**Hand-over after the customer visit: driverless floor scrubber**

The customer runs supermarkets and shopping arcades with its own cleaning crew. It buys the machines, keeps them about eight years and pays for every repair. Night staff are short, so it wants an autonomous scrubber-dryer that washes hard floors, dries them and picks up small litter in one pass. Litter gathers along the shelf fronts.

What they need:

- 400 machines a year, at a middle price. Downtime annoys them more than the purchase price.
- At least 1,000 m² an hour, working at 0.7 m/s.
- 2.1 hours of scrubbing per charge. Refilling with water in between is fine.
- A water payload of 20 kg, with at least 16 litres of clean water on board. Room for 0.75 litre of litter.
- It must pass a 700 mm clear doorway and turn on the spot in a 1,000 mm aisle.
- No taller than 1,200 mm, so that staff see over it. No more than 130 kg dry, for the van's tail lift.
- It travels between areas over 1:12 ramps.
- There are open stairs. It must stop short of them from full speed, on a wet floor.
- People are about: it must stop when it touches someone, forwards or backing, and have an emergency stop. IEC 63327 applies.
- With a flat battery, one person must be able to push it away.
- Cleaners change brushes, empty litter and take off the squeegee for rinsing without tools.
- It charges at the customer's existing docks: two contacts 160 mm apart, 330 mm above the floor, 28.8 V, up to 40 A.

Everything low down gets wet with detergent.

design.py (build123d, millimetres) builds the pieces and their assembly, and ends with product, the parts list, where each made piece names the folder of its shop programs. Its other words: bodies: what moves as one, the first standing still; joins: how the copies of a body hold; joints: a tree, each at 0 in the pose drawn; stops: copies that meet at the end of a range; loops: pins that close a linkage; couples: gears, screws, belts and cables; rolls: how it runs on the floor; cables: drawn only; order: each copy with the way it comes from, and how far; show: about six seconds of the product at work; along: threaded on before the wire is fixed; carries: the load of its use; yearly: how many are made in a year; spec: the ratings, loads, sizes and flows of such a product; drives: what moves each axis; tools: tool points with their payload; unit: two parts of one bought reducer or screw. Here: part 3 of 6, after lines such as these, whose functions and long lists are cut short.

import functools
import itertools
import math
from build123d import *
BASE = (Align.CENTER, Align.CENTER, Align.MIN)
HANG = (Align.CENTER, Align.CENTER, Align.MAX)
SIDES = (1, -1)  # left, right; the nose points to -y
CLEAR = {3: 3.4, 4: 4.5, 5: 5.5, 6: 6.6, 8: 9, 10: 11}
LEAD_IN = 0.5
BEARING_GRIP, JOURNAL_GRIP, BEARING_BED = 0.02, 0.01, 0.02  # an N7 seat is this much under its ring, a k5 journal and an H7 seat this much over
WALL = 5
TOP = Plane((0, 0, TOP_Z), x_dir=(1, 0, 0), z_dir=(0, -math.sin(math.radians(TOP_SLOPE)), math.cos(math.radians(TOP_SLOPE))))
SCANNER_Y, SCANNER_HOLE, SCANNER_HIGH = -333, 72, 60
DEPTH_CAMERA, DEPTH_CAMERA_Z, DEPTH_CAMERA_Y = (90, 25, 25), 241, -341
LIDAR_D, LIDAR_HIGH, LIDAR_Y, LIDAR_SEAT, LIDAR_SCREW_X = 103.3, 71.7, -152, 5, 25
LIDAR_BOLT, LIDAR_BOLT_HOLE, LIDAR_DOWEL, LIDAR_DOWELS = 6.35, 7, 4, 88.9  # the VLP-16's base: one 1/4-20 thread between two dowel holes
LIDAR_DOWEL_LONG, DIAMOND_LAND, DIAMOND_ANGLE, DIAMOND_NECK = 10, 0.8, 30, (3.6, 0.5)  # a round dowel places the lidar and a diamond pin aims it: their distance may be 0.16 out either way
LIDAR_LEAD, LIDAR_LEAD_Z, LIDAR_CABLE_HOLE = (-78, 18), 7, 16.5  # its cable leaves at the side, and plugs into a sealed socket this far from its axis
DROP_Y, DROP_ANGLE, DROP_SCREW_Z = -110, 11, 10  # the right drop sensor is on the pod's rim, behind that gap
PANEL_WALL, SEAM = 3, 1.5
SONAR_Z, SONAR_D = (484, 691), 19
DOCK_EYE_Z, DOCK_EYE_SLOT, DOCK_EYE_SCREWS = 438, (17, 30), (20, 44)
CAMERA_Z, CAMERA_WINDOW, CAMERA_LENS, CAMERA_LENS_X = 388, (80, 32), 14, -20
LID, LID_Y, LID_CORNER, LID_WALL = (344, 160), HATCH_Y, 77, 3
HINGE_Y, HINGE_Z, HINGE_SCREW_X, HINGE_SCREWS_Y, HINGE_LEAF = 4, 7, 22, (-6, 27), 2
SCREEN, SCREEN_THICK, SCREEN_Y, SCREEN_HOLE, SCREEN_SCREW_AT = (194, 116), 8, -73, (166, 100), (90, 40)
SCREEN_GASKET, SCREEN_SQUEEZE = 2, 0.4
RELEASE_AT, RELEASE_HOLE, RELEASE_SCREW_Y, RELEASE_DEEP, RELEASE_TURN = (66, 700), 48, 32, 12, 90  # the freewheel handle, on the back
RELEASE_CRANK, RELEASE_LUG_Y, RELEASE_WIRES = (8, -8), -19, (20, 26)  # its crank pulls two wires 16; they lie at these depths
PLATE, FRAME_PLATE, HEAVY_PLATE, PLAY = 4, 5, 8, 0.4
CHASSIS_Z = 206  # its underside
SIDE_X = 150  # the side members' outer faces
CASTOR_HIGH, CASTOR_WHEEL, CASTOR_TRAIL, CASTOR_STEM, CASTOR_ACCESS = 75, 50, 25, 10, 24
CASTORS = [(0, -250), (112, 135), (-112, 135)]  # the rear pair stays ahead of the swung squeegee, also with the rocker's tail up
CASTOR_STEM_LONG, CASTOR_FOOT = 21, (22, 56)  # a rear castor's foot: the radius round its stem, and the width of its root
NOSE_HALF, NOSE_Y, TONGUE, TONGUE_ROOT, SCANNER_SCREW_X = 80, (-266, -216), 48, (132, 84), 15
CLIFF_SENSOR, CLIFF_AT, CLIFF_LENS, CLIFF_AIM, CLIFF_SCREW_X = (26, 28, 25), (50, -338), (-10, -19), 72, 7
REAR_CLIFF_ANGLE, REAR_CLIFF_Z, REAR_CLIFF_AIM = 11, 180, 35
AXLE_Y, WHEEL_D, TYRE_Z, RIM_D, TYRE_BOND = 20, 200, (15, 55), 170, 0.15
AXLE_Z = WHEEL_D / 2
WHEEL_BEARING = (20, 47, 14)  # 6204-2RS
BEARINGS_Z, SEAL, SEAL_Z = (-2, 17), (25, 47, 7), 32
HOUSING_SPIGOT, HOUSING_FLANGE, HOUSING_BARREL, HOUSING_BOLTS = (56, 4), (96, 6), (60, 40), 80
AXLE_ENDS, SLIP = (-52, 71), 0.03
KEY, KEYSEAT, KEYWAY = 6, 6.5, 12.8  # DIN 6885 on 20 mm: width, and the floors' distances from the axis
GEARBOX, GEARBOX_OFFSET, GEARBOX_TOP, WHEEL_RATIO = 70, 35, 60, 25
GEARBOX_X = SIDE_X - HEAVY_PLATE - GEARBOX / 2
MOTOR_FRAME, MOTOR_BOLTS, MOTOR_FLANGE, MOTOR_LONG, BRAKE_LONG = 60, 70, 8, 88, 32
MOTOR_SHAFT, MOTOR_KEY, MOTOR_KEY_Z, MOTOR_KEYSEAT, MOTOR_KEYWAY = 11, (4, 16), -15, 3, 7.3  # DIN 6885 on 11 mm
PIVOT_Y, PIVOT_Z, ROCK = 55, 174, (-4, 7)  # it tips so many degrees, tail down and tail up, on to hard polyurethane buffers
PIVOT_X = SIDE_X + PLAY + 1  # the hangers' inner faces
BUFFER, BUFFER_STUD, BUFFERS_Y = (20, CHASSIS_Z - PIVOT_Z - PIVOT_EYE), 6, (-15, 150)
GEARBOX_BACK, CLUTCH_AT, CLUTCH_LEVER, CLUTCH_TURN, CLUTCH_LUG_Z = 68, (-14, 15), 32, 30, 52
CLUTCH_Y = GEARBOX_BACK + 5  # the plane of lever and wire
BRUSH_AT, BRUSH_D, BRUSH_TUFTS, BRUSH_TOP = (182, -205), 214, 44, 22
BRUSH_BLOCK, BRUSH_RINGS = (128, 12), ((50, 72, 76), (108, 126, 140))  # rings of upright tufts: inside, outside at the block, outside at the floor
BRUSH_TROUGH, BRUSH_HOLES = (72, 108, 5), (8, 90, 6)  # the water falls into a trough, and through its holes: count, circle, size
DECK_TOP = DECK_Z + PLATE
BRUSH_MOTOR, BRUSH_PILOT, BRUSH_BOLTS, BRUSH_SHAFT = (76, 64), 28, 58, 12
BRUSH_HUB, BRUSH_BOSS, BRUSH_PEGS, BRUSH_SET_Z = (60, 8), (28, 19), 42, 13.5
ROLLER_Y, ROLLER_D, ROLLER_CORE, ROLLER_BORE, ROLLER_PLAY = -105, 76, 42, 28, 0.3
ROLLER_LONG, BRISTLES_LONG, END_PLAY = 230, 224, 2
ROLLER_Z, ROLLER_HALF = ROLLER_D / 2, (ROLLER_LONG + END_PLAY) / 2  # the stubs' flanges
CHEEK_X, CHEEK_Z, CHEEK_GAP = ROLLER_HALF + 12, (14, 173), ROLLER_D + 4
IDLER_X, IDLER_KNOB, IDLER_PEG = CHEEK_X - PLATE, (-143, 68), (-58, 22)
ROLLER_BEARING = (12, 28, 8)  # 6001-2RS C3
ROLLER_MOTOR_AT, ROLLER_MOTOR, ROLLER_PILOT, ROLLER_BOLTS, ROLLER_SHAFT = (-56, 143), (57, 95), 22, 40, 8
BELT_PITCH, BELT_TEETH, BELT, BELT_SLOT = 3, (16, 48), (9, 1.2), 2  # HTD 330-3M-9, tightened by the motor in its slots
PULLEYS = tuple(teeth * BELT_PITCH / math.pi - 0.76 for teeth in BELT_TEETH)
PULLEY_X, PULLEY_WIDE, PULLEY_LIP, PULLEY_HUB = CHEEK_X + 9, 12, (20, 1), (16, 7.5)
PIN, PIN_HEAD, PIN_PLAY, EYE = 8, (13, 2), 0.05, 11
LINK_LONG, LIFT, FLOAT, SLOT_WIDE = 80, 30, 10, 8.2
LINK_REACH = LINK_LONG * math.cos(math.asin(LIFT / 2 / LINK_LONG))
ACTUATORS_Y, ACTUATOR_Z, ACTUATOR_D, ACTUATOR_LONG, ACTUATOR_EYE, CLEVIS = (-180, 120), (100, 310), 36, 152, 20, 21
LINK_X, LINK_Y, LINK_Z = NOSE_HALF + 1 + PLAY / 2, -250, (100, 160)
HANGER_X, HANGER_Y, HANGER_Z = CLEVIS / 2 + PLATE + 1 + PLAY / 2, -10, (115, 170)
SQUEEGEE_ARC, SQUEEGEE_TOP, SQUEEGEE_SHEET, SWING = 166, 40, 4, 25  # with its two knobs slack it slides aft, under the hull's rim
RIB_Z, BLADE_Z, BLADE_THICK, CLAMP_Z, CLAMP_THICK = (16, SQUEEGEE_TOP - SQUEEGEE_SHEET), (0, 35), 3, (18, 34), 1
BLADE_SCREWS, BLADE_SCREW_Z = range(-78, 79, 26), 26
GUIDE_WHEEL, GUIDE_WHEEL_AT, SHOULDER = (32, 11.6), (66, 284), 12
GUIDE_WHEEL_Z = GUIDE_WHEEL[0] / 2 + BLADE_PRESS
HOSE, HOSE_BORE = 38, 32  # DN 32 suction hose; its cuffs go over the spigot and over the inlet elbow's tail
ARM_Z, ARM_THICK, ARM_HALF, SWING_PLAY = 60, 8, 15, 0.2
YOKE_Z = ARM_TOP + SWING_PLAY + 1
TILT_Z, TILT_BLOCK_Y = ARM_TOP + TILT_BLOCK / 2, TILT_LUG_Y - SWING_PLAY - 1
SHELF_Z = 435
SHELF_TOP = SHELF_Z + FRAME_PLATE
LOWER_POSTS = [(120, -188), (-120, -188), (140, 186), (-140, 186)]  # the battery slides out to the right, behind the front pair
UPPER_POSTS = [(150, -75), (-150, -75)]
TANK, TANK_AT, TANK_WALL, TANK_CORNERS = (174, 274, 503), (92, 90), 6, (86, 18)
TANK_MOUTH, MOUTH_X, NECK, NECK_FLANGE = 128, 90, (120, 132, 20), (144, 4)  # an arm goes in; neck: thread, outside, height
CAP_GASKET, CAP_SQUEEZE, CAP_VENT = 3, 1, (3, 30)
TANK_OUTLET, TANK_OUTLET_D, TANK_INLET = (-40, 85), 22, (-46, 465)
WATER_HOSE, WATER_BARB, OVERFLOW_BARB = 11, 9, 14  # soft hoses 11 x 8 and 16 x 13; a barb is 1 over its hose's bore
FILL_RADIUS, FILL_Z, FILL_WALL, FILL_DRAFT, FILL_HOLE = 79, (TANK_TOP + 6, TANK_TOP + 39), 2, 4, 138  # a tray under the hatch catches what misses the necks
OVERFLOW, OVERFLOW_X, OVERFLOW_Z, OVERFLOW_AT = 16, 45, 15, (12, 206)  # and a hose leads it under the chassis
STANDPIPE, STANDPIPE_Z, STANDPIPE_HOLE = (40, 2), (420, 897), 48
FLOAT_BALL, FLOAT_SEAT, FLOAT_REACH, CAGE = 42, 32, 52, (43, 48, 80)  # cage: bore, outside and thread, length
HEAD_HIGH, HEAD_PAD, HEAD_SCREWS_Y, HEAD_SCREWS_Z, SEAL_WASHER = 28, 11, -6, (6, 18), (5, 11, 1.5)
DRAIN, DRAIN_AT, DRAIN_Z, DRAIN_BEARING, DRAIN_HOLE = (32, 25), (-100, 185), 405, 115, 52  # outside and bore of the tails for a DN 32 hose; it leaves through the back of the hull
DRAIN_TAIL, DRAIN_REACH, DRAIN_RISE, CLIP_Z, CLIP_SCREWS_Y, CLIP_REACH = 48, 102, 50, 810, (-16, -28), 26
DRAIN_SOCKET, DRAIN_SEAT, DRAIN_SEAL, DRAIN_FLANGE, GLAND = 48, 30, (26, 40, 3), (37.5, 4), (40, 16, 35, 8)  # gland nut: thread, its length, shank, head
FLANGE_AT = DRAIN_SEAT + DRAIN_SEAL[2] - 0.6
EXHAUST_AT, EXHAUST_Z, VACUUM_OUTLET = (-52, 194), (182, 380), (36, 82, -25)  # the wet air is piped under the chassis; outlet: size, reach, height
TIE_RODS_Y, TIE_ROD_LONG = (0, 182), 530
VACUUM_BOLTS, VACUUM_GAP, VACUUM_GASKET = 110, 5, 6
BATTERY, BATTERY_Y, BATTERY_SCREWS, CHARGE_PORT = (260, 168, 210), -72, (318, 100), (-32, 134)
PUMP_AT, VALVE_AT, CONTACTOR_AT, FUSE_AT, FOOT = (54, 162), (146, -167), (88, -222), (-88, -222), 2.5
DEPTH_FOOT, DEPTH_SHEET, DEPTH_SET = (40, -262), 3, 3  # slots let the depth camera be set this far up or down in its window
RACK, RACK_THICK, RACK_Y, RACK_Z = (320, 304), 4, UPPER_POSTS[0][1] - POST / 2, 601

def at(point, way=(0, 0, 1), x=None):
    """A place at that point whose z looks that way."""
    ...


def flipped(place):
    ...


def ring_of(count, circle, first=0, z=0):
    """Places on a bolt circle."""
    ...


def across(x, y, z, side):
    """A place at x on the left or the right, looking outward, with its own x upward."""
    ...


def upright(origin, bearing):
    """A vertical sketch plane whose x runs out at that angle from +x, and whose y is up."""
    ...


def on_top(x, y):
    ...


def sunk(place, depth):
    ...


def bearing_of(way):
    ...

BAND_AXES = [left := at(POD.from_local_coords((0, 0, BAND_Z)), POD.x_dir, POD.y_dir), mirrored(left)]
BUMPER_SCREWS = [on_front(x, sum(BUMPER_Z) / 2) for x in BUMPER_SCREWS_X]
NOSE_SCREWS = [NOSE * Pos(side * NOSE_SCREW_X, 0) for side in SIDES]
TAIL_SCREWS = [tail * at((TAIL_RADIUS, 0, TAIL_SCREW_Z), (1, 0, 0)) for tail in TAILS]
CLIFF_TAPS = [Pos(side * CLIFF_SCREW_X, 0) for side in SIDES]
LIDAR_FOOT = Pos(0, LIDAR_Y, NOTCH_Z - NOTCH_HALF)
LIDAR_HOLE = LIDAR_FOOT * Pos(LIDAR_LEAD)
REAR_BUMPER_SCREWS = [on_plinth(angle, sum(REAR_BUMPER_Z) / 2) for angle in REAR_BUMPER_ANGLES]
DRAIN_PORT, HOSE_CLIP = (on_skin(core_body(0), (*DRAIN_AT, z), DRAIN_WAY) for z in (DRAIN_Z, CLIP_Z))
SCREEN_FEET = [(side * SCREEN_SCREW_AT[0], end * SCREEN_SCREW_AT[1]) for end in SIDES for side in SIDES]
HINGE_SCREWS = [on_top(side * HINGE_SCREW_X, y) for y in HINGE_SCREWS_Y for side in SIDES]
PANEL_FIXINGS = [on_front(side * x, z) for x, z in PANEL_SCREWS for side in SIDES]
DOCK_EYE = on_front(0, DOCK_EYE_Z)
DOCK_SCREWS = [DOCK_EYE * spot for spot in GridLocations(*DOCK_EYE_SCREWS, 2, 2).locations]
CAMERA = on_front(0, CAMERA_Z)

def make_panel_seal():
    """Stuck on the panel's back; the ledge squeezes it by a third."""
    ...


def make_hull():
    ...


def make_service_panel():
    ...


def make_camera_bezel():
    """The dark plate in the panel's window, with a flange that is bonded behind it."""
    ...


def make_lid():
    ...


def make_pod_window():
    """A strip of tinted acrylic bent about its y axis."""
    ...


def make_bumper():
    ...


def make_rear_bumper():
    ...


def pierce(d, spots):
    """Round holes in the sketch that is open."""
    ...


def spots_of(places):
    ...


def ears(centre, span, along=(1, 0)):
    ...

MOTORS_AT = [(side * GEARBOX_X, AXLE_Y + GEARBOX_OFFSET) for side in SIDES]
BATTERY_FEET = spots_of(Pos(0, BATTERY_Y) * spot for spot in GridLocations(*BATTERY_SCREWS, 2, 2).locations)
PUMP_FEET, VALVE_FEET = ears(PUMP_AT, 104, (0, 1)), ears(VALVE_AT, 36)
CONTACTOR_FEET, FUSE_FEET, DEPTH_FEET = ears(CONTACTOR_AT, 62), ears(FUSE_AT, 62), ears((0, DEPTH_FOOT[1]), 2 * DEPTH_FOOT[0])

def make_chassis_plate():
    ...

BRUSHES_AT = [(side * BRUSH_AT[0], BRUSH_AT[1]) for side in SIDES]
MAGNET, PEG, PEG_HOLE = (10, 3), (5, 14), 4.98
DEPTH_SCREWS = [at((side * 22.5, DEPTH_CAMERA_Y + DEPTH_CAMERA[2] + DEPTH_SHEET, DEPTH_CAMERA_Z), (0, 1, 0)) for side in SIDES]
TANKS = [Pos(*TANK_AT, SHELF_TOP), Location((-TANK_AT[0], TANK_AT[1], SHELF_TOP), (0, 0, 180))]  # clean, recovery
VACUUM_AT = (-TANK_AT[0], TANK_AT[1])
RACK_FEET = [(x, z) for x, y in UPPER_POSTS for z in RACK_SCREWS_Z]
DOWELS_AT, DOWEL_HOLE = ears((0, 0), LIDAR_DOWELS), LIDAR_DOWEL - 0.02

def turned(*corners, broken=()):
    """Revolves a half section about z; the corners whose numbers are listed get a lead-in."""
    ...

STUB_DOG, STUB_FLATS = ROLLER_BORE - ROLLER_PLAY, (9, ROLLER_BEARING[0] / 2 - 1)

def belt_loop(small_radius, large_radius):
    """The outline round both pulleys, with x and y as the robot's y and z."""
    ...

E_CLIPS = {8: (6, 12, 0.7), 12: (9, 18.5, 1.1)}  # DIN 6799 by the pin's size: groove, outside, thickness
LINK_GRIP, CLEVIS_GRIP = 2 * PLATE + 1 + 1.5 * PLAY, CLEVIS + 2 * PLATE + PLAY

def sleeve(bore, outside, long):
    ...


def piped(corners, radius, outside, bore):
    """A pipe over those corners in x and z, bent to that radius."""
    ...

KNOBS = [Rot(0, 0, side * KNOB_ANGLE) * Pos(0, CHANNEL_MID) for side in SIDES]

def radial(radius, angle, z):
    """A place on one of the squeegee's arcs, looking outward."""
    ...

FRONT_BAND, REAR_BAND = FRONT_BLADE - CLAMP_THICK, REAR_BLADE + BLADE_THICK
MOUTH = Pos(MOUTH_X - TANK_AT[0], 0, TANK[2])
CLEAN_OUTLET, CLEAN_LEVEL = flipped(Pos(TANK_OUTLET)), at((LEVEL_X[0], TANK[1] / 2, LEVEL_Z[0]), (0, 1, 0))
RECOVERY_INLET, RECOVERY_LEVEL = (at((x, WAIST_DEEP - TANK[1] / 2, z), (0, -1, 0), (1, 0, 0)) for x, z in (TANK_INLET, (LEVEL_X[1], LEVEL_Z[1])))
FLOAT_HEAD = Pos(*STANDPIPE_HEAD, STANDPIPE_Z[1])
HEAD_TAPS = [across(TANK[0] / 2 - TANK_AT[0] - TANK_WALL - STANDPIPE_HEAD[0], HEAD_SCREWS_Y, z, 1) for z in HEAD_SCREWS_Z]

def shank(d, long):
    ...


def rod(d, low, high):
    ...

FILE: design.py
def make_star_knob():
    blank = turned(*shank(6, 16), (6, 0), (14, 0), (14, 10), (0, 10))
    with BuildPart() as part:
        with BuildSketch(Plane.XY.offset(10)) as star:
            Circle(16)
            with PolarLocations(19, 6):
                Circle(6, mode=Mode.SUBTRACT)
            fillet(star.vertices(), 1.5)
        extrude(amount=11)
        add(blank)
    return part.part


# ---------------------------------------------------------------- bought units
def bored(blank, d, depth, places):
    """Blind holes that run down from each place."""
    with BuildPart() as part:
        add(blank)
        with Locations(places):
            Cylinder(d / 2, depth, align=HANG, mode=Mode.SUBTRACT)
    return part.part


def flatted(blank, flat, low, high):
    with BuildPart() as part:
        add(blank)
        with Locations((flat, 0, low)):
            Box(5, 30, high - low, align=(Align.MIN, Align.CENTER, Align.MIN), mode=Mode.SUBTRACT)
    return part.part


TAPS = {  # piece: thread, depth and mouths of its tapped holes
    "Gearbox case": [(6, 14, [across(GEARBOX / 2, 0, 0, side) * bolt for side in SIDES for bolt in ring_of(4, HOUSING_BOLTS, 45)]),
                     (4, 11, [Pos(0, GEARBOX_OFFSET, GEARBOX_TOP) * bolt for bolt in ring_of(4, MOTOR_BOLTS, 45)])],
    "Brush motor": [(5, 10, [flipped(bolt) for bolt in ring_of(3, BRUSH_BOLTS, 90)])],
    "Roller motor": [(4, 9, ring_of(4, ROLLER_BOLTS))],
    "Motor pulley": [(4, (PULLEY_HUB[0] - ROLLER_SHAFT) / 2 + 1, [at((PULLEY_HUB[0] / 2, 0, -PULLEY_HUB[1] / 2), (1, 0, 0))])],
    "Roller pulley": [(5, (PULLEYS[1] - ROLLER_BEARING[0]) / 2 + 1, [at((PULLEYS[1] / 2, 0, PULLEY_WIDE / 2), (1, 0, 0))])],
    "Vacuum motor": [(4, 12, ring_of(3, VACUUM_BOLTS, 90, VACUUM_GAP))],
    "Lidar": [(LIDAR_BOLT, 7.1, [flipped(Pos())])],
    "Float valve": [(5, HEAD_PAD - 1, HEAD_TAPS)],
    "Drop sensor": [(4, 8, [Pos(0, DROP_SCREW_Z, -WALL)])],
    "Cliff sensor": [(4, 8, CLIFF_TAPS)],
    "Scanner": [(4, 8, [flipped(Pos(side * SCANNER_SCREW_X, 0)) for side in SIDES])],
    "Depth camera": [(3, 5, [Pos(0, -DEPTH_CAMERA_Y, -DEPTH_CAMERA_Z) * sunk(place, DEPTH_SHEET) for place in DEPTH_SCREWS])],
    "Dock sensor": [(2, 6, [sunk(DOCK_EYE.inverse() * place, PANEL_WALL + 0.7) for place in DOCK_SCREWS])],
    "Bumper": [(5, 10, [flipped(place) for place in BUMPER_SCREWS])],
    "Rear bumper": [(5, 10, [flipped(place) for place in REAR_BUMPER_SCREWS])],
}


def tapped(blank, name):
    for d, depth, places in TAPS[name]:
        blank = bored(blank, d, depth, places)
    return blank


CLUTCH_AXIS = at((CLUTCH_AT[0], GEARBOX_BACK, CLUTCH_AT[1]), (0, 1, 0), (1, 0, 0))
CLUTCH_LUG = Pos(CLUTCH_AT[0] + CLUTCH_LEVER, CLUTCH_Y, CLUTCH_LUG_Z)


def make_gearbox_case():
    with BuildPart() as part:
        with BuildSketch(Plane.YZ) as side:
            Polygon((-40, -40), (48, -40), (GEARBOX_BACK, -10), (GEARBOX_BACK, GEARBOX_TOP), (2, GEARBOX_TOP), (2, 44), (-40, 44), align=None)
            fillet(side.vertices().filter_by(lambda v: v.Y < 50), 8)
        extrude(amount=GEARBOX / 2, both=True)
        with Locations(across(0, 0, 0, 1)):
            Cylinder(15.1, GEARBOX, mode=Mode.SUBTRACT)
            Cylinder(28, 16.2, mode=Mode.SUBTRACT)
        with Locations((0, GEARBOX_OFFSET, GEARBOX_TOP)):
            Cylinder(9.1, 84, align=HANG, mode=Mode.SUBTRACT)
            Cylinder(25.05, 3.5, align=HANG, mode=Mode.SUBTRACT)
        with Locations(CLUTCH_AXIS):
            Cylinder(4.05, 14, align=HANG, mode=Mode.SUBTRACT)
        with Locations(CLUTCH_LUG):
            Box(12, 2 * (CLUTCH_Y - GEARBOX_BACK), 6, align=BASE)
            Cylinder(2.6, 6, align=BASE, mode=Mode.SUBTRACT)
    return tapped(part.part, "Gearbox case")


def make_clutch_lever():
    """Drawn with the clutch in; the wire lifts its end."""
    with BuildPart() as part:
        with BuildSketch(Plane.XY.offset(CLUTCH_Y - GEARBOX_BACK - 2)):
            Circle(8)
            SlotCenterPoint((CLUTCH_LEVER / 2, 0), (0, 0), 10)
        extrude(amount=4)
        with Locations((0, 0, CLUTCH_Y - GEARBOX_BACK - 2)):
            Cylinder(4, 16.8, align=HANG)
            Cylinder(7, CLUTCH_Y - GEARBOX_BACK - 2.1, align=HANG)
    return part.part

def make_gearbox_wheel():
    bore, half = WHEEL_BEARING[0], GEARBOX / 2 - 1
    blank = turned((bore, -half), (30, -half), (30, -8), (51, -8), (51, 8), (30, 8), (30, half), (bore, half))
    with BuildPart() as part:
        add(blank)
        Box(KEYWAY, KEY, GEARBOX, align=(Align.MIN, Align.CENTER, Align.CENTER), mode=Mode.SUBTRACT)
    return part.part


def make_gearbox_worm():
    blank = turned((0, -83), (18, -83), (18, -5), (MOTOR_SHAFT, -5), (MOTOR_SHAFT, -27), (0, -27))
    with BuildPart() as part:
        add(blank)
        Box(MOTOR_KEYWAY, MOTOR_KEY[0], 25, align=(Align.MIN, Align.CENTER, Align.MAX), mode=Mode.SUBTRACT)
    return part.part


def make_wheel_motor_stator():
    barrel = turned((MOTOR_SHAFT + 0.2, -3), (50, -3), (50, 0), (55, 0), (55, MOTOR_LONG), (8.2, MOTOR_LONG), (8.2, MOTOR_LONG - 10), (31, MOTOR_LONG - 10), (31, 14), (MOTOR_SHAFT + 0.2, 14))
    with BuildPart() as part:
        with BuildSketch():
            RectangleRounded(MOTOR_FRAME, MOTOR_FRAME, 4)
            Circle(20, mode=Mode.SUBTRACT)
            pierce(CLEAR[4], spots_of(ring_of(4, MOTOR_BOLTS, 45)))
        extrude(amount=MOTOR_FLANGE)
        add(barrel)
        with Locations((29, 0, MOTOR_LONG - 12)):
            Box(14, 18, 18)
    return part.part


def make_wheel_motor_rotor():
    d, tail = MOTOR_SHAFT + JOURNAL_GRIP, MOTOR_LONG + BRAKE_LONG + 14
    blank = turned((0, -25), (d, -25), (d, 16), (30, 16), (30, MOTOR_LONG - 12), (8, MOTOR_LONG - 12), (8, tail), (0, tail))
    with BuildPart() as part:
        add(blank)
        with BuildSketch(Plane.YZ.offset(MOTOR_KEYSEAT)):
            with Locations((0, MOTOR_KEY_Z)):
                SlotOverall(MOTOR_KEY[1], MOTOR_KEY[0], rotation=90)
        extrude(amount=5, mode=Mode.SUBTRACT)
    return part.part


def make_wheel_brake():
    return sleeve(8.2, 55, BRAKE_LONG)


def make_wheel_encoder():
    return turned((8.2, 0), (44, 0), (44, 18), (40, 20), (0, 20), (0, 15), (8.2, 15))


def make_tyre():
    with BuildPart() as part:
        with BuildSketch(Plane.XZ) as section:
            with Locations((WHEEL_D / 2, TYRE_Z[0])):
                Rectangle((WHEEL_D - RIM_D - TYRE_BOND) / 2, TYRE_Z[1] - TYRE_Z[0], align=(Align.MAX, Align.MIN))
            fillet(section.vertices().group_by(Axis.X)[-1], 6)
        revolve(axis=Axis.Z)
    return part.part


def make_buffer():
    """z = 0 is its seat; its steel base and stud are drawn in one with the rubber"""
    d, high = BUFFER
    return turned((0, -high), (d, -high), (d, 0), (6, 0), (6, BUFFER_STUD), (0, BUFFER_STUD), broken=(1,))


def make_castor_top():
    return turned((12.1, -10), (56, -10), (56, -2), (52, 0), (CASTOR_STEM, 0), (CASTOR_STEM, CASTOR_STEM_LONG), (0, CASTOR_STEM_LONG), (0, -2), (12.1, -2))


CASTOR_HUB = (0, CASTOR_TRAIL, CASTOR_WHEEL / 2 - CASTOR_HIGH)


def make_castor_fork():
    _, y, z = CASTOR_HUB
    with BuildPart() as part:
        with BuildSketch(Plane.YZ) as leg:
            Polygon((-18, -16), (y - 8, z - 7), (y + 8, z - 7), (22, -16), align=None)
            fillet(leg.vertices().group_by(Axis.Y)[0], 5)
        extrude(amount=16, both=True)
        Box(25, 100, 200, mode=Mode.SUBTRACT)
        with Locations((0, 0, -10.2)):
            Cylinder(28, 9, align=HANG)
            Cylinder(6, 8, align=BASE)
        with Locations(across(0, y, z, 1)):
            Cylinder(4, 32)
    return part.part


def make_castor_wheel():
    with BuildPart() as part:
        Cylinder(CASTOR_WHEEL / 2, 24)
        fillet(part.edges().filter_by(GeomType.CIRCLE), 4)
        Cylinder(4.05, 24, mode=Mode.SUBTRACT)
    return part.part


def actuator_eye():
    with BuildPart() as part:
        with Locations(across(0, 0, 0, 1)):
            Cylinder(9, ACTUATOR_EYE)
    return part.part


def pinned(*bodies):
    with BuildPart() as part:
        add(bodies)
        with Locations(across(0, 0, 0, 1)):
            Cylinder(PIN / 2, 2 * ACTUATOR_EYE, mode=Mode.SUBTRACT)
    return part.part


def make_actuator_case():
    return pinned(actuator_eye(), turned((16.1, -ACTUATOR_LONG), (28, -ACTUATOR_LONG), (ACTUATOR_D, 8 - ACTUATOR_LONG), (ACTUATOR_D, -14), (14, -14), (14, 0), (0, 0), (0, -80), (16.1, -80)))


def make_actuator_rod():
    return pinned(actuator_eye(), rod(16, 0, 98))


def make_brush_motor():
    d, high = BRUSH_MOTOR
    return tapped(turned((BRUSH_SHAFT + 0.1, -PLATE), (BRUSH_PILOT, -PLATE), (BRUSH_PILOT, 0), (d - 6, 0), (d - 6, 26), (d, 28), (d, high - 5), (d - 10, high), (0, high), (0, 21), (BRUSH_SHAFT + 0.1, 21)), "Brush motor")


def make_brush_motor_shaft():
    tip = BRUSH_TOP - 6 - DECK_TOP
    return flatted(rod(BRUSH_SHAFT - SLIP, tip, 20), BRUSH_SHAFT / 2 - 1, tip, -7)


KEEPER = 1.5


def socket_of_brush(blank):
    return bored(bored(blank, BRUSH_SHAFT + 0.3, 7, [Pos(0, 0, BRUSH_TOP)]), PEG[0] + 0.3, 7, ring_of(2, BRUSH_PEGS, 90, BRUSH_TOP))


def make_corner_brush():
    """Its upright tufts are drawn as two rings"""
    (block, thick), (inner, outer, deep), (count, circle, hole) = BRUSH_BLOCK, BRUSH_TROUGH, BRUSH_HOLES
    under = BRUSH_TOP - thick
    disc = turned((0, under), (block, under), (block, BRUSH_TOP - 4), (block - 8, BRUSH_TOP), (outer, BRUSH_TOP), (outer - 4, BRUSH_TOP - deep), (inner + 4, BRUSH_TOP - deep), (inner, BRUSH_TOP), (0, BRUSH_TOP))
    rings = [turned((bore, 0), (foot, 0), (root, under), (bore, under)) for bore, root, foot in BRUSH_RINGS]
    with BuildPart() as tuft:
        for radius, z, half_wide, half_high in ((58, 10.2, 3.7, 2.9), (BRUSH_D / 2, 2.5, 6.8, 2.5)):
            with BuildSketch(Plane((radius, 0, z), x_dir=(0, 1, 0), z_dir=(1, 0, 0))):
                Ellipse(half_wide, half_high)
        loft()
    with BuildPart() as part:
        add([disc, *rings])
        with PolarLocations(0, BRUSH_TUFTS):
            add(tuft.part)
        with Locations(ring_of(count, circle, z=BRUSH_TOP)):
            Cylinder(hole / 2, thick, align=HANG, mode=Mode.SUBTRACT)
        with Locations((0, 0, BRUSH_TOP)):
            Cylinder(BRUSH_HUB[0] / 2, KEEPER, align=HANG, mode=Mode.SUBTRACT)
    return socket_of_brush(part.part)


def make_brush_keeper():
    return socket_of_brush(rod(BRUSH_HUB[0], BRUSH_TOP - KEEPER, BRUSH_TOP))


def make_roller():
    with BuildPart() as part:
        with BuildSketch():
            with PolarLocations(ROLLER_CORE / 2 + 8, 12):
                Rectangle(24, 6)
            Circle(ROLLER_D / 2, mode=Mode.INTERSECT)
        extrude(amount=BRISTLES_LONG / 2, both=True)
        Cylinder(ROLLER_CORE / 2, ROLLER_LONG)
        Cylinder(ROLLER_BORE / 2, ROLLER_LONG, mode=Mode.SUBTRACT)
        with Locations((STUB_FLATS[0] + ROLLER_PLAY / 2, 0)):
            Box(6, ROLLER_BORE - 4, ROLLER_LONG, align=(Align.MIN, Align.CENTER, Align.CENTER))
    return part.part


def make_guide_wheel():
    d, wide = GUIDE_WHEEL
    with BuildPart() as part:
        Cylinder(d / 2, wide)
        fillet(part.edges().filter_by(GeomType.CIRCLE), 3)
        Cylinder(PIN / 2 + 0.05, wide, mode=Mode.SUBTRACT)
    return part.part


def make_roller_motor():
    d, long = ROLLER_MOTOR
    return tapped(turned((0, -long), (d - 6, -long), (d, 3 - long), (d, 0), (ROLLER_PILOT, 0), (ROLLER_PILOT, 3), (ROLLER_SHAFT + 0.1, 3), (ROLLER_SHAFT + 0.1, -12), (31, -12), (31, 14 - long), (0, 14 - long)), "Roller motor")


def make_roller_motor_rotor():
    d, tip, back = ROLLER_SHAFT - SLIP, PULLEY_X + PULLEY_WIDE - CHEEK_X + PLATE, 15 - ROLLER_MOTOR[1]
    return flatted(turned((0, back), (30, back), (30, -13), (d, -13), (d, tip), (0, tip)), ROLLER_SHAFT / 2 - 0.5, 6, tip)


def toothed(blank, k, low, high):
    with BuildPart() as part:
        add(blank)
        with Locations(ring_of(BELT_TEETH[k], PULLEYS[k] - 0.6, z=low)):
            Cylinder(0.95, high - low, align=BASE, mode=Mode.SUBTRACT)
    return part.part


def make_motor_pulley():
    (hub, long), (lip, thick), d = PULLEY_HUB, PULLEY_LIP, PULLEYS[0]
    blank = turned((ROLLER_SHAFT, -long), (hub, -long), (hub, 0), (lip, 0), (lip, thick), (d, thick), (d, PULLEY_WIDE - thick), (lip, PULLEY_WIDE - thick), (lip, PULLEY_WIDE), (ROLLER_SHAFT, PULLEY_WIDE))
    return tapped(toothed(blank, 0, thick, PULLEY_WIDE - thick), "Motor pulley")


def make_roller_pulley():
    return tapped(toothed(sleeve(ROLLER_BEARING[0], PULLEYS[1], PULLEY_WIDE), 1, 0, PULLEY_WIDE), "Roller pulley")


def make_belt():
    """Its back only, without the teeth"""
    outside, inside = belt_loop(*(d / 2 + BELT[1] for d in PULLEYS)), belt_loop(*(d / 2 for d in PULLEYS))
    with BuildPart() as part:
        with BuildSketch():
            add(outside)
            add(inside, mode=Mode.SUBTRACT)
        extrude(amount=BELT[0] / 2, both=True)
    return part.part


def footed(wide, long, high, feet, corner=3):
    """A unit's case on a foot plate with two screw holes."""
    with BuildPart() as part:
        with BuildSketch():
            RectangleRounded(wide, long, corner)
        extrude(amount=high)
        with BuildSketch():
            SlotCenterPoint((0, 0), feet[0], 11)
            pierce(CLEAR[4], feet)
        extrude(amount=FOOT)
    return part.part


def own_feet(feet, centre):
    return [(x - centre[0], y - centre[1]) for x, y in feet]


def make_box(box):
    """An electronic unit in a finned case, with a row of keyed sockets along its top edge."""
    wide, high, deep, _, sockets = box
    case = footed(wide, high, deep, ears((0, 0), wide + 12))
    with BuildPart() as part:
        add(case)
        with Locations((0, -10, deep)):
            with GridLocations(9, 0, int(wide / 9) - 1, 1):
                Box(4, high - 26, 10, mode=Mode.SUBTRACT)
        with Locations((0, high / 2 - 9, deep)):
            with GridLocations(wide // sockets, 0, sockets, 1):
                Box(wide // sockets - 2, 11, 4, align=BASE)
    return part.part


def studded(case, high):
    with BuildPart() as part:
        add(case)
        with Locations((14, 0, high), (-14, 0, high)):
            Cylinder(5, 8, align=BASE)
    return part.part


def make_contactor():
    return studded(footed(48, 36, 52, own_feet(CONTACTOR_FEET, CONTACTOR_AT), 12), 52)


def make_main_fuse():
    return studded(footed(48, 26, 24, own_feet(FUSE_FEET, FUSE_AT)), 24)


def ported(case, barbs):
    """Hose barbs, each (place, outside, length), with their bores."""
    with BuildPart() as part:
        add(case)
        for place, d, long in barbs:
            with Locations(place):
                Cylinder(d / 2, long, align=BASE)
                Cylinder(d / 2 - 1.5, long, align=BASE, mode=Mode.SUBTRACT)
    return part.part


def make_pump():
    foot = footed(34, 88, 8, own_feet(PUMP_FEET, PUMP_AT))
    with BuildPart() as part:
        add(foot)
        with Locations(at((0, -44, 28), (0, 1, 0))):
            Cylinder(21, 50, align=BASE)
        with Locations((0, 25, 4)):
            Box(46, 38, 48, align=BASE)
    return ported(part.part, [(Pos(0, y, 52), WATER_BARB, 14) for y in (13, 36)])


def make_solenoid_valve():
    foot = footed(28, 26, 26, own_feet(VALVE_FEET, VALVE_AT))
    with BuildPart() as part:
        add(foot)
        Cylinder(12, 54, align=BASE)
    return ported(part.part, [(at((0, 13, 14), (0, 1, 0)), WATER_BARB, 14), (flipped(Pos()), WATER_BARB, 18)])


TAP_Y, TAP_PLUG = 34, 34


def make_drain_valve():
    """The cock on the drain hose's end; the water runs along y."""
    outside, bore = DRAIN
    with BuildPart() as part:
        with Locations(at((0, -30, 0), (0, 1, 0))):
            Cylinder(outside / 2, 100, align=BASE)
        with Locations((0, TAP_Y)):
            Cylinder(TAP_PLUG / 2 + 4, 38)
            with Locations((0, 0, -16)):
                Cylinder(TAP_PLUG / 2 + 0.02, 40, align=BASE, mode=Mode.SUBTRACT)
        with Locations(at((0, -30, 0), (0, 1, 0))):
            Cylinder(bore / 2, 100, align=BASE, mode=Mode.SUBTRACT)
    return part.part


def make_drain_lever():
    """The cock's plug, shut."""
    with BuildPart() as part:
        with Locations((0, 0, -15.98)):
            Cylinder(TAP_PLUG / 2, 36, align=BASE)
        with Locations((0, 0, 20)):
            Box(56, 9, 10, align=BASE)
        with Locations(across(0, 0, 0, 1)):
            Cylinder(DRAIN[1] / 2, TAP_PLUG, mode=Mode.SUBTRACT)
    return part.part


def make_hose_clip():
    with BuildPart() as part:
        with BuildSketch(Plane.XZ):
            Rectangle(12, CLIP_REACH, align=(Align.CENTER, Align.MIN))
            with Locations((0, CLIP_REACH)):
                Circle(DRAIN[0] / 2 + 2)
                Circle(DRAIN[0] / 2 - 0.03, mode=Mode.SUBTRACT)
                Rectangle(DRAIN[0] - 4, DRAIN[0], align=(Align.CENTER, Align.MIN), mode=Mode.SUBTRACT)
        extrude(amount=8, both=True)
        with BuildSketch():
            with Locations((0, -13)):
                RectangleRounded(16, 42, 3)
            pierce(CLEAR[4], [(0, y) for y in CLIP_SCREWS_Y])
        extrude(amount=3)
    return part.part


def make_battery():
    wide, long, high = BATTERY
    with BuildPart() as part:
        Box(wide, long, high, align=BASE)
        fillet(part.edges().filter_by(Axis.Z), 8)
        with BuildSketch():
            RectangleRounded(BATTERY_SCREWS[0] + 18, BATTERY_SCREWS[1] + 24, 6)
            pierce(CLEAR[6], own_feet(BATTERY_FEET, (0, BATTERY_Y)))
        extrude(amount=3)
        with Locations((-62, -long / 2 - 9, 160), (-82, -long / 2 - 9, 160), (CHARGE_PORT[0], -long / 2 - 9, CHARGE_PORT[1])):
            Box(18, 18, 26)
    return part.part


def make_vacuum_motor():
    body = turned((0, -112), (70, -112), (88, -100), (88, -52), (131, -46), (131, -4), (124, 0), (44, 0), (44, -16), (0, -16))
    with BuildPart() as part:
        add(body)
        with Locations(ring_of(3, VACUUM_BOLTS, 90)):
            Cylinder(6, VACUUM_GAP, align=BASE)
    return tapped(ported(part.part, [(at((EXHAUST_AT[0] - VACUUM_AT[0], 30, VACUUM_OUTLET[2]), (0, 1, 0)), VACUUM_OUTLET[0], VACUUM_OUTLET[1] - 30)]), "Vacuum motor")


def make_spray_bar_plug():
    return turned((0, -9), (8.2, -9), (8.2, 0), (10, 0), (10, 2), (0, 2), broken=(1,))


def make_silencer():
    """Open below, so that the air goes to the floor."""
    return turned((36, -42), (56, -42), (56, 16), (STANDPIPE[0] - 1.5, 16), (STANDPIPE[0] - 1.5, 0), (36, 0))


EXHAUST_TOP = SHELF_Z - VACUUM_GAP + VACUUM_OUTLET[2]


def make_exhaust_elbow():
    """Its origin is where its legs cross; x runs to the vacuum motor."""
    barb, pipe = EXHAUST_AT[1] - VACUUM_AT[1] - VACUUM_OUTLET[1], EXHAUST_Z[1] - EXHAUST_TOP
    blank = piped([(barb + 14, 0), (0, 0), (0, pipe - 18)], 24, 46, 33)
    return bored(bored(blank, VACUUM_OUTLET[0] - 0.8, 14, [at((barb + 14, 0, 0), (1, 0, 0))]), STANDPIPE[0] - 0.8, 18, [flipped(Pos(0, 0, pipe - 18))])


def make_tank_drain():
    """Its origin is where its legs cross; x runs out along its socket."""
    (outside, bore), floor = DRAIN, SHELF_TOP - DRAIN_Z
    blank, flange, socket = piped([(0, floor + TANK_WALL), (0, 0), (DRAIN_SEAT, 0)], 18, outside, bore), sleeve(outside - 2, outside + 8, 3), turned((bore, 0), (DRAIN_SOCKET, 0), (DRAIN_SOCKET, 22), (GLAND[0], 22), (GLAND[0], 4), (bore, 4))
    with BuildPart() as part:
        add(blank)
        with Locations((0, 0, floor - 3)):
            add(flange)
        with Locations(at((DRAIN_SEAT - 4, 0, 0), (1, 0, 0))):
            add(socket)
    return part.part


def make_drain_elbow():
    """Swivels in its gland nut, which presses its flange on the seal, so that the hose can be laid down to a gully or a bucket."""
    pipe, flange = piped([(FLANGE_AT, 0), (DRAIN_REACH, 0), (DRAIN_REACH, DRAIN_RISE)], 20, *DRAIN), sleeve(DRAIN[1] + 2, *DRAIN_FLANGE)
    with BuildPart() as part:
        add(pipe)
        with Locations(at((FLANGE_AT, 0, 0), (1, 0, 0))):
            add(flange)
    return part.part


def make_drain_gland():
    """Captive on the elbow; its fluted head stands outside the hull. z = 0 bears on the flange."""
    (d, _, long, head), bore = GLAND, DRAIN[0] + 0.3
    blank = turned((bore, 0), (d, 0), (d, long), (DRAIN_SOCKET, long), (DRAIN_SOCKET, long + head), (bore, long + head), broken=(1, 4))
    with BuildPart() as part:
        add(blank)
        with Locations(ring_of(12, DRAIN_SOCKET + 2, z=long)):
            Cylinder(3, head, align=BASE, mode=Mode.SUBTRACT)
    return part.part


def make_tank_neck():
    (bore, outside, high), (flange, thick) = NECK, NECK_FLANGE
    return turned((bore, -TANK_WALL), (TANK_MOUTH, -TANK_WALL), (TANK_MOUTH, 0), (flange, 0), (flange, thick), (outside, thick), (outside, high), (bore, high), broken=(1, 6))


def make_tank_cap():
    """z = 0 is its sealing face. The hollow in its plug is left out"""
    bore, outside, _ = NECK
    blank = turned((0, -14), (bore, -14), (bore, 0), (outside + 2, 0), (outside + 2, 4), (0, 4), broken=(1, 4))
    with BuildPart() as part:
        with BuildSketch(Plane.XY.offset(4)):
            SlotOverall(100, 12)
        extrude(amount=14)
        add(blank)
    return part.part


def make_vented_cap():
    return bored(make_tank_cap(), CAP_VENT[0], 20, [Pos(0, CAP_VENT[1], 4)])


def make_level_switch():
    neck = TANK_OUTLET_D + 0.6
    return turned((0, -58), (17, -58), (17, -TANK_WALL - 4), (neck + 2, -TANK_WALL - 0.3), (neck, -TANK_WALL - 0.3), (neck, 0), (28, 0), (28, 3), (14, 3), (14, 12), (0, 12), broken=(1,))


def make_tray_drain():
    return turned((OVERFLOW_BARB - 3, -FILL_WALL), (OVERFLOW + 0.15, -FILL_WALL), (OVERFLOW + 0.15, 0), (OVERFLOW + 6, 0), (OVERFLOW + 6, 2), (OVERFLOW_BARB, 2), (OVERFLOW_BARB, 20), (OVERFLOW_BARB - 3, 20))


def tank_fitting(barb):
    return turned((barb - 3, -6), (TANK_OUTLET_D, -6), (TANK_OUTLET_D, 0), (30, 0), (30, 3), (barb, 3), (barb, 28), (barb - 3, 28), broken=(1,))


INLET_OUT, INLET_DOWN, INLET_IN, INLET_TAIL = 21, 50, 46, (28, 2)  # the hose's tail: length and wall


def make_inlet_elbow():
    """Its inner end is shut and cut away underneath, which turns the spray down and off the float."""
    tail, wall = INLET_TAIL
    with BuildPart() as part:
        for d, neck, inset, mode in ((HOSE, HOSE_BORE, 0, Mode.ADD), (HOSE - 6, HOSE_BORE - 2 * wall, 3, Mode.SUBTRACT)):
            end, top = INLET_IN - inset, d / 2 + 1
            with Locations((0, 0, -end)):
                Cylinder(d / 2, INLET_OUT + end, align=BASE, mode=mode)
            with Locations(at((0, top, INLET_OUT), (0, -1, 0))):
                Cylinder(top, top + INLET_DOWN - tail - inset, align=BASE, mode=mode)
                Cylinder(neck / 2, top + INLET_DOWN, align=BASE, mode=mode)
        with Locations((0, -4, 3 - INLET_IN)):
            Box(HOSE, HOSE / 2, INLET_IN - 13, align=(Align.CENTER, Align.MAX, Align.MIN), mode=Mode.SUBTRACT)
    return part.part


HEAD_SOCKET, HEAD_SEAL, HEAD_SEAL_Z = 10, (STANDPIPE[0] - 0.8, STANDPIPE[0] + 5, 3), -8


def make_float_valve():
    """A return bend on the standpipe's top, with a seat that looks down on the ball; its pad is screwed to the tank's flat side from without. z = 0 is the seat."""
    with BuildPart() as part:
        with BuildSketch(Plane.XY.offset(-HEAD_SOCKET)):
            SlotCenterPoint((-FLOAT_REACH / 2, 0), (0, 0), CAGE[1] + 5)
        extrude(amount=HEAD_SOCKET + HEAD_HIGH)
        with BuildSketch(Plane.XY.offset(3)):
            SlotCenterPoint((-FLOAT_REACH / 2, 0), (0, 0), CAGE[1] - 2)
        extrude(amount=HEAD_HIGH - 6, mode=Mode.SUBTRACT)
        with Locations((HEAD_TAPS[0].position.X, HEAD_SCREWS_Y, 0)):
            Box(HEAD_PAD, 14, sum(HEAD_SCREWS_Z), align=(Align.MAX, Align.CENTER, Align.MIN))
        for x, socket, port in ((0, STANDPIPE[0] + 0.4, STANDPIPE[0] - 2 * STANDPIPE[1]), (-FLOAT_REACH, CAGE[1], FLOAT_SEAT)):
            with Locations((x, 0)):
                Cylinder(socket / 2, HEAD_SOCKET, align=HANG, mode=Mode.SUBTRACT)
                Cylinder(port / 2, 3, align=BASE, mode=Mode.SUBTRACT)
        with Locations((0, 0, HEAD_SEAL_Z)):
            Cylinder(HEAD_SEAL[1] / 2, HEAD_SEAL[2], align=BASE, mode=Mode.SUBTRACT)
    return tapped(part.part, "Float valve")


def make_float_cage():
    """It screws out downward for rinsing. The mesh in its windows is left out"""
    bore, outside, long = CAGE
    body = turned((0, -long), (outside, -long), (outside, 0), (bore, 0), (bore, 3 - long), (0, 3 - long), broken=(2,))
    with BuildPart() as part:
        add(body)
        with Locations(ring_of(4, bore, z=3 - long)):
            Box(14, 24, long - HEAD_SOCKET - 4, align=BASE, mode=Mode.SUBTRACT)
    return part.part


def make_float_ball():
    with BuildPart() as part:
        Sphere(FLOAT_BALL / 2, rotation=(90, 0, 0))
    return part.part


LIDAR_WINDOW = (13, 57)


LIDAR_OUTLET = at(Vector(LIDAR_LEAD).normalized() * (LIDAR_D / 2 + 3) + Vector(0, 0, LIDAR_LEAD_Z), Vector(LIDAR_LEAD))


def make_lidar():
    low, high = LIDAR_WINDOW
    case = turned((0, 0), (LIDAR_D - 3, 0), (LIDAR_D, 1.5), (LIDAR_D, low), (90, low), (90, high), (LIDAR_D, high), (LIDAR_D, LIDAR_HIGH - 4), (LIDAR_D - 8, LIDAR_HIGH), (0, LIDAR_HIGH))
    with BuildPart() as part:
        add(case)
        with Locations(LIDAR_OUTLET):
            Cylinder(4, 6, align=HANG)
        with Locations(*DOWELS_AT):
            Cylinder(LIDAR_DOWEL / 2 + 0.03, 5.6, align=BASE, mode=Mode.SUBTRACT)
    return tapped(part.part, "Lidar")


SOCKET_PLUG = at((10, 0, LIDAR_SEAT + LIDAR_LEAD_Z), (1, 0, 0))


def make_lidar_socket():
    """A right-angle bulkhead socket, with an O-ring under its flange that is left out"""
    body = turned((0, -16), (16, -16), (16, 0), (22, 0), (22, 3), (16, 3), (16, 16), (14, 17), (0, 17), broken=(1,))
    with BuildPart() as part:
        add(body)
        with Locations(SOCKET_PLUG):
            Cylinder(4.5, 10, align=HANG)
    return part.part


def make_diamond_pin():
    """Its round shank is pressed into the seat with the head's two lands fore and aft, square to the line between the pins."""
    radius, land = LIDAR_DOWEL / 2, DIAMOND_LAND / 2
    slope = math.tan(math.radians(DIAMOND_ANGLE))
    tip = math.sqrt(radius**2 - land**2) + land / slope
    with BuildPart() as part:
        Cylinder(radius, LIDAR_SEAT, align=BASE)
        with BuildSketch(Plane.XY.offset(LIDAR_SEAT)):
            Circle(radius)
            Polygon((tip * slope, 0), (0, tip), (-tip * slope, 0), (0, -tip), align=None, mode=Mode.INTERSECT)
        extrude(amount=LIDAR_DOWEL_LONG - LIDAR_SEAT)
        with BuildSketch(Plane.YZ):
            Polygon((radius, LIDAR_DOWEL_LONG - LEAD_IN), (radius, LIDAR_DOWEL_LONG), (radius - LEAD_IN, LIDAR_DOWEL_LONG), align=None)
            with Locations((DIAMOND_NECK[0] / 2, LIDAR_SEAT)):  # the grinding relief between shank and head
                Rectangle(radius, DIAMOND_NECK[1], align=(Align.MIN, Align.MAX))
        revolve(axis=Axis.Z, mode=Mode.SUBTRACT)
    return part.part


def make_lidar_window():
    return sleeve(90, LIDAR_D - 1, LIDAR_WINDOW[1] - LIDAR_WINDOW[0])


def make_scanner():
    return tapped(turned((0, 0), (56, 0), (56, 20), (62, 23), (68, 44), (68, SCANNER_HIGH - 2), (64, SCANNER_HIGH), (0, SCANNER_HIGH)), "Scanner")


def make_depth_camera():
    wide, high, deep = DEPTH_CAMERA
    with BuildPart() as part:
        with BuildSketch(Plane.XZ):
            SlotOverall(wide, high)
        extrude(amount=-deep)
        with Locations([at((x, 0, 0), (0, 1, 0)) for x in (-32, -10, 17, 32)]):
            Cylinder(4.5, 1.2, mode=Mode.SUBTRACT)
    return tapped(part.part, "Depth camera")


def make_camera():
    barrel = rod(CAMERA_LENS, 0, 10)
    with BuildPart() as part:
        Box(36, 32, 14, align=HANG)
        add(barrel)
    return part.part


def make_sonar():
    neck, back = SONAR_D + 0.4, -PANEL_WALL - 0.3
    body = turned((0, -22), (SONAR_D - 1, -22), (SONAR_D - 1, back - 4), (SONAR_D + 2, back), (neck, back), (neck, 0), (24, 0), (24, 2), (21, 4), (0, 4))
    with BuildPart() as part:
        add(body)
        with Locations(ring_of(4, 11, z=4)):
            Cylinder(2.8, 3, mode=Mode.SUBTRACT)
    return part.part


def make_wall_sensor(deep):
    return turned((0, -deep), (24, -deep), (24, -WALL - 0.4), (SONAR_D + 0.6, -WALL - 0.4), (SONAR_D + 0.6, -0.5), (0, -0.5), broken=(4,))


def make_dock_sensor():
    with BuildPart() as part:
        with Locations((0, 0, -PANEL_WALL - 0.7)):
            Box(28, 54, 14, align=HANG)
            with BuildSketch(Plane.XY.offset(-PANEL_WALL - 0.7)):
                RectangleRounded(DOCK_EYE_SLOT[0] - 1, DOCK_EYE_SLOT[1] - 2, 3)
        extrude(amount=PANEL_WALL + 0.3)
    return tapped(part.part, "Dock sensor")


def make_drop_sensor():
    """Looks down at the floor. Its foot lies under the hull's rim, and one screw draws its boss against the wall."""
    with BuildPart() as part:
        with BuildSketch(Plane.ZY):
            Polygon((-18, -10), (2, -10), (2, -1), (-WALL - 0.8, -1), (-WALL - 0.8, 20), (-18, 20), align=None)
        extrude(amount=13, both=True)
        with Locations((0, DROP_SCREW_Z, -WALL)):
            Cylinder(6, 2, align=HANG)
    return tapped(part.part, "Drop sensor")


def make_cliff_sensor():
    """Hangs under the nose bracket's tongue; its lens looks forward and down."""
    wide, long, high = CLIFF_SENSOR
    lens = at((0, *CLIFF_LENS), Vector(0, 0, -1).rotate(Axis.X, -CLIFF_AIM))
    with BuildPart() as part:
        Box(wide, long, high, align=HANG)
        split(bisect_by=Plane(lens), keep=Keep.BOTTOM)
        with Locations(lens):
            Cylinder(4, 2, mode=Mode.SUBTRACT)
    return tapped(part.part, "Cliff sensor")


def make_rear_cliff_sensor():
    """Its lens looks aft and down."""
    body = turned((0, -13), (16, -13), (16, 0), (24, 0), (24, 14), (22, 15), (0, 15), broken=(1,))
    lens = at((0, -7, 10), Vector(0, -1, 0).rotate(Axis.X, -REAR_CLIFF_AIM))
    with BuildPart() as part:
        add(body)
        split(bisect_by=Plane(lens), keep=Keep.BOTTOM)
        with Locations(lens):
            Cylinder(3, 2, mode=Mode.SUBTRACT)
    return part.part


def make_screen():
    with BuildPart() as part:
        with BuildSketch():
            RectangleRounded(*SCREEN, 16)
        extrude(amount=SCREEN_THICK)
        chamfer(part.faces().sort_by(Axis.Z)[-1].edges(), 2)
        with BuildSketch():
            RectangleRounded(SCREEN_HOLE[0] - 3, SCREEN_HOLE[1] - 4, 8)
        extrude(amount=-22)
        with Locations((0, 0, SCREEN_THICK)):
            Box(154, 86, 1, mode=Mode.SUBTRACT)
        with Locations(*SCREEN_FEET):
            Cylinder(CLEAR[4] / 2, SCREEN_THICK, align=BASE, mode=Mode.SUBTRACT)
    return part.part


def make_key_switch():
    body = turned((0, -34), (22, -34), (22, 0), (30, 0), (30, 10), (24, 16), (0, 16))
    with BuildPart() as part:
        add(body)
        with Locations((0, 0, 16)):
            Box(8, 2, 20, align=HANG, mode=Mode.SUBTRACT)
    return part.part


def make_key():
    with BuildPart() as part:
        with BuildSketch(Plane.XZ):
            with Locations((0, 19)):
                RectangleRounded(30, 24, 11)
            with Locations((0, 22)):
                SlotOverall(13, 7, mode=Mode.SUBTRACT)
        extrude(amount=3, both=True)
        with Locations((0, 0, -5)):
            Box(8, 2, 28)
    return part.part


def make_stop_button():
    return turned((0, -36), (22, -36), (22, 0), (30, 0), (30, 10), (20, 10), (20, 17), (38, 17), (38, 24), (30, 29), (0, 31))


def make_release_case():
    """Holds the handle's return spring and its two contacts; the Bowden cables' sheaths end in the lug behind it."""
    with BuildPart() as part:
        with BuildSketch():
            RectangleRounded(RELEASE_HOLE + 8, 2 * RELEASE_SCREW_Y + 12, 14)
            pierce(CLEAR[4], ears((0, 0), 2 * RELEASE_SCREW_Y, (0, 1)))
        extrude(amount=3)
        Cylinder(RELEASE_HOLE / 2 - 0.5, RELEASE_DEEP, align=HANG)
        with Locations((RELEASE_CRANK[0], RELEASE_LUG_Y, 0)):
            Box(8, 5, RELEASE_WIRES[1] + 4, align=(Align.CENTER, Align.MIN, Align.MAX))
        with Locations([at((RELEASE_CRANK[0], RELEASE_LUG_Y, -deep), (0, 1, 0)) for deep in RELEASE_WIRES]):
            Cylinder(2.6, 5, align=BASE, mode=Mode.SUBTRACT)
        Cylinder(13.5, 2 * RELEASE_DEEP, mode=Mode.SUBTRACT)
    return part.part


def make_release_handle():
    spindle = turned((0, -RELEASE_DEEP - 4), (27, -RELEASE_DEEP - 4), (27, 3), (38, 3), (38, 7), (0, 7), broken=(4,))
    with BuildPart() as part:
        with BuildSketch(Plane.XY.offset(7)):
            SlotOverall(52, 10)
        extrude(amount=16)
        add(spindle)
        with Locations(RELEASE_CRANK):
            Cylinder(2, RELEASE_WIRES[1] + 3, align=HANG)
    return part.part


def make_charging_contact():
    return turned((0, -13), (16, -13), (16, 0), (28, 0), (28, 3), (24, 5), (0, 5))


def make_hinge_base():
    with BuildPart() as part:
        with BuildSketch():
            with Locations((0, HINGE_Y - 6.5)):
                RectangleRounded(64, 19, 2)
            pierce(CLEAR[4], ears((0, HINGE_SCREWS_Y[0]), 2 * HINGE_SCREW_X))
        extrude(amount=HINGE_LEAF)
        with Locations([across(24, HINGE_Y, HINGE_Z, side) for side in SIDES]):
            Cylinder(4, 16)
            Box(HINGE_Z, 6, 16, align=(Align.MAX, Align.CENTER, Align.CENTER))
        with Locations(across(0, HINGE_Y, HINGE_Z, 1)):
            Cylinder(2, 60)
    return part.part


def make_hinge_leaf():
    with BuildPart() as part:
        with BuildSketch(Plane.XY.offset(LID_WALL)):
            with Locations((0, HINGE_Y + 18)):
                RectangleRounded(64, 24, 2)
            with Locations((0, HINGE_Y + 4)):
                Rectangle(31.8, 7)
            pierce(CLEAR[4], ears((0, HINGE_SCREWS_Y[1]), 2 * HINGE_SCREW_X))
        extrude(amount=HINGE_LEAF)
        with Locations(across(0, HINGE_Y, HINGE_Z, 1)):
            Cylinder(4, 31.8)
            Cylinder(2, 31.8, mode=Mode.SUBTRACT)
    return part.part


# ---------------------------------------------------------------- where the copies stand
def side_on(xs, y, z, bearing=90):
    """Places for flat lugs whose thickness lies from each x toward +x."""
    return [upright((x if bearing > 0 else x + PLATE, y, z), bearing).location for x in xs]


def pair(inner, thick=PLATE):
    return (inner, -inner - thick)


def raised(places, z):
    return [place * Pos(0, 0, z) for place in places]


def inside(places, depth):
    """Places behind a wall, looking inward."""
    return [flipped(sunk(place, depth)) for place in places]


def standing(spots, z):
    return [Pos(*spot, z) for spot in spots]

def clips_on(pins, grip, size=PIN):
    return raised(pins, -grip - E_CLIPS[size][2] - 0.025)


def copies(piece, places):
    return [place * piece for place in places]


DRIVES = [across(SIDE_X, AXLE_Y, AXLE_Z, side) for side in SIDES]
GEARBOXES = [Pos(side * GEARBOX_X, AXLE_Y, AXLE_Z) for side in SIDES]
MOTORS = [Location((*spot, AXLE_Z + GEARBOX_TOP), (0, 0, 90)) for spot in MOTORS_AT]
WHEEL_BEARINGS = [drive * Pos(0, 0, z) for drive in DRIVES for z in BEARINGS_Z]
HOUSING_SCREWS = [drive * bolt for drive in DRIVES for bolt in ring_of(4, HOUSING_BOLTS, 45, HOUSING_FLANGE[1])]
MOTOR_SCREWS = [motor * bolt for motor in MOTORS for bolt in ring_of(4, MOTOR_BOLTS, 45, MOTOR_FLANGE)]
CASTOR_SEATS = standing(CASTORS, CASTOR_HIGH)
CASTOR_FEET = [seat * Rot(0, 0, turn) for seat, turn in zip(CASTOR_SEATS[1:], (0, 180))]
PIVOTS = [across(PIVOT_X, PIVOT_Y, PIVOT_Z, side) for side in SIDES]
PIVOT_PINS = raised(PIVOTS, HEAVY_PLATE + PLAY / 2)
CLUTCHES = [box * CLUTCH_AXIS for box in GEARBOXES]
LINK_ROOTS = [(side, x, y, z) for x, y, heights in ((LINK_X, LINK_Y, LINK_Z), (HANGER_X, HANGER_Y, HANGER_Z)) for side in SIDES for z in heights]  # the deck's four, then the yoke's
LINKS = [at((x if side > 0 else -x - PLATE, y, z), (1, 0, 0), (0, LINK_REACH, -LIFT / 2)) for side, x, y, z in LINK_ROOTS]
LINK_BUSHES = [across(x, y + reach, z - drop, side) for reach, drop in ((0, 0), (LINK_REACH, LIFT / 2)) for side, x, y, z in LINK_ROOTS]
LINK_PINS = raised(LINK_BUSHES, PLATE + PLAY / 2)
CLEVIS_PINS = [across(CLEVIS_GRIP / 2, y, z, 1) for y in ACTUATORS_Y for z in ACTUATOR_Z]
SWING_AXIS = Pos(0, AXLE_Y)
TILT_AXIS = SWING_AXIS * at((0, TILT_BLOCK_Y, TILT_Z), (0, -1, 0), (1, 0, 0))  # on the block's rear face
SWING_SEATS = [SWING_AXIS * Pos(0, 0, YOKE_Z), TILT_AXIS]
SWING_PINS = inside(SWING_SEATS, YOKE_Z - ARM_Z)
GUIDE_AXLES = [SWING_AXIS * across(*GUIDE_WHEEL_AT, GUIDE_WHEEL_Z, side) for side in SIDES]
KNOB_SEATS = [SWING_AXIS * knob * Pos(0, 0, SQUEEGEE_TOP + PLATE) for knob in KNOBS] + [across(CHEEK_X, *IDLER_KNOB, -1)]
BRUSHES = standing(BRUSHES_AT, 0)
HUBS = raised(BRUSHES, BRUSH_TOP)
ROLLER_ENDS = [across(ROLLER_HALF, ROLLER_Y, ROLLER_Z, side) for side in SIDES]
ROLLER_CAPS = raised(ROLLER_ENDS, CHEEK_X - ROLLER_HALF)
ROLLER_MOTOR_FACE = across(CHEEK_X - PLATE, *ROLLER_MOTOR_AT, 1)
MOTOR_PULLEY, ROLLER_PULLEY = across(PULLEY_X, *ROLLER_MOTOR_AT, 1), across(PULLEY_X, ROLLER_Y, ROLLER_Z, 1)
FRONT_SCREWS = [flipped(SWING_AXIS * radial(FRONT_BAND + 0.05, angle, BLADE_SCREW_Z)) * Pos(0, 0, 0.08) for angle in BLADE_SCREWS]
REAR_SCREWS = [SWING_AXIS * radial(REAR_BAND + CLAMP_THICK, angle, BLADE_SCREW_Z) for angle in BLADE_SCREWS]
RACK_BACK = at((0, RACK_Y, RACK_Z), (0, -1, 0), (1, 0, 0))
RACK_FACE = RACK_BACK * Pos(0, 0, RACK_THICK)
VACUUM = Pos(*VACUUM_AT, SHELF_Z - VACUUM_GAP)
NECKS = [place * MOUTH for place in TANKS]
CAPS = raised(NECKS, NECK[2] + CAP_GASKET - CAP_SQUEEZE)
FILL_TRAY = Pos(0, TANK_AT[1], FILL_Z[0])
INLET, OUTLET, LEVELS = TANKS[1] * RECOVERY_INLET, TANKS[0] * CLEAN_OUTLET, [TANKS[0] * CLEAN_LEVEL, TANKS[1] * RECOVERY_LEVEL]
FLOAT_CAGE = FLOAT_HEAD * Pos(-FLOAT_REACH, 0)
DRAIN_BEND = Location((*DRAIN_AT, DRAIN_Z), (0, 0, DRAIN_BEARING))
DRAIN_VALVE = HOSE_CLIP * Pos(0, 0, CLIP_REACH)
DRAIN_LEVER = DRAIN_VALVE * Pos(0, TAP_Y)
TIES = [(0, y) for y in TIE_RODS_Y]
SCANNER = Pos(0, SCANNER_Y, CASTOR_HIGH + PLATE)
LIDAR = LIDAR_FOOT * Pos(0, 0, LIDAR_SEAT)
LIDAR_SOCKET = LIDAR_HOLE * Rot(0, 0, bearing_of(-Vector(LIDAR_LEAD)))
POST_SCREWS = [flipped(place) for place in standing(LOWER_POSTS, CHASSIS_Z) + standing(UPPER_POSTS, SHELF_Z)]
PLATE_SCREWS = standing(LOWER_POSTS, SHELF_TOP)
PADS = inside(NOSE_SCREWS, WALL) + inside(PANEL_FIXINGS, PANEL_WALL)
HINGE_WASHERS = inside(HINGE_SCREWS[:2], WALL) + inside(HINGE_SCREWS[2:], 0)
NOSE_WASHERS, TAIL_WASHERS = raised(NOSE_SCREWS, -0.05), raised(TAIL_SCREWS, 0.35)
BUMPER_WASHERS = inside(BUMPER_SCREWS + REAR_BUMPER_SCREWS, WALL + 0.06)
LIDAR_WASHER = flipped(sunk(LIDAR_FOOT, WALL + FRAME_PLATE))
RACK_WASHERS, TAB_WASHERS = ([RACK_FACE * Pos(*spot, z) for spot in RACK_FEET[k::2]] for k, z in enumerate((0, FRAME_PLATE)))
SCREEN_SEAT = on_top(0, SCREEN_Y) * Pos(0, 0, SCREEN_GASKET - SCREEN_SQUEEZE)

if __name__ == "__main__":
    assembly = Compound(children=[
        Location() * make_hull(),  # Hull-1
        Location() * make_service_panel(),  # Service panel-1
        Location() * make_panel_seal(),  # Panel seal-1
        TOP.location * make_lid(),  # Lid-1
        *copies(make_pod_window(), BAND_AXES),  # Pod window
        CAMERA * make_camera_bezel(),  # Camera bezel-1
        Location() * make_bumper(),  # Bumper-1
        Location() * make_rear_bumper(),  # Rear bumper-1
        Pos(0, 0, CHASSIS_Z) * make_chassis_plate(),  # Chassis plate-1
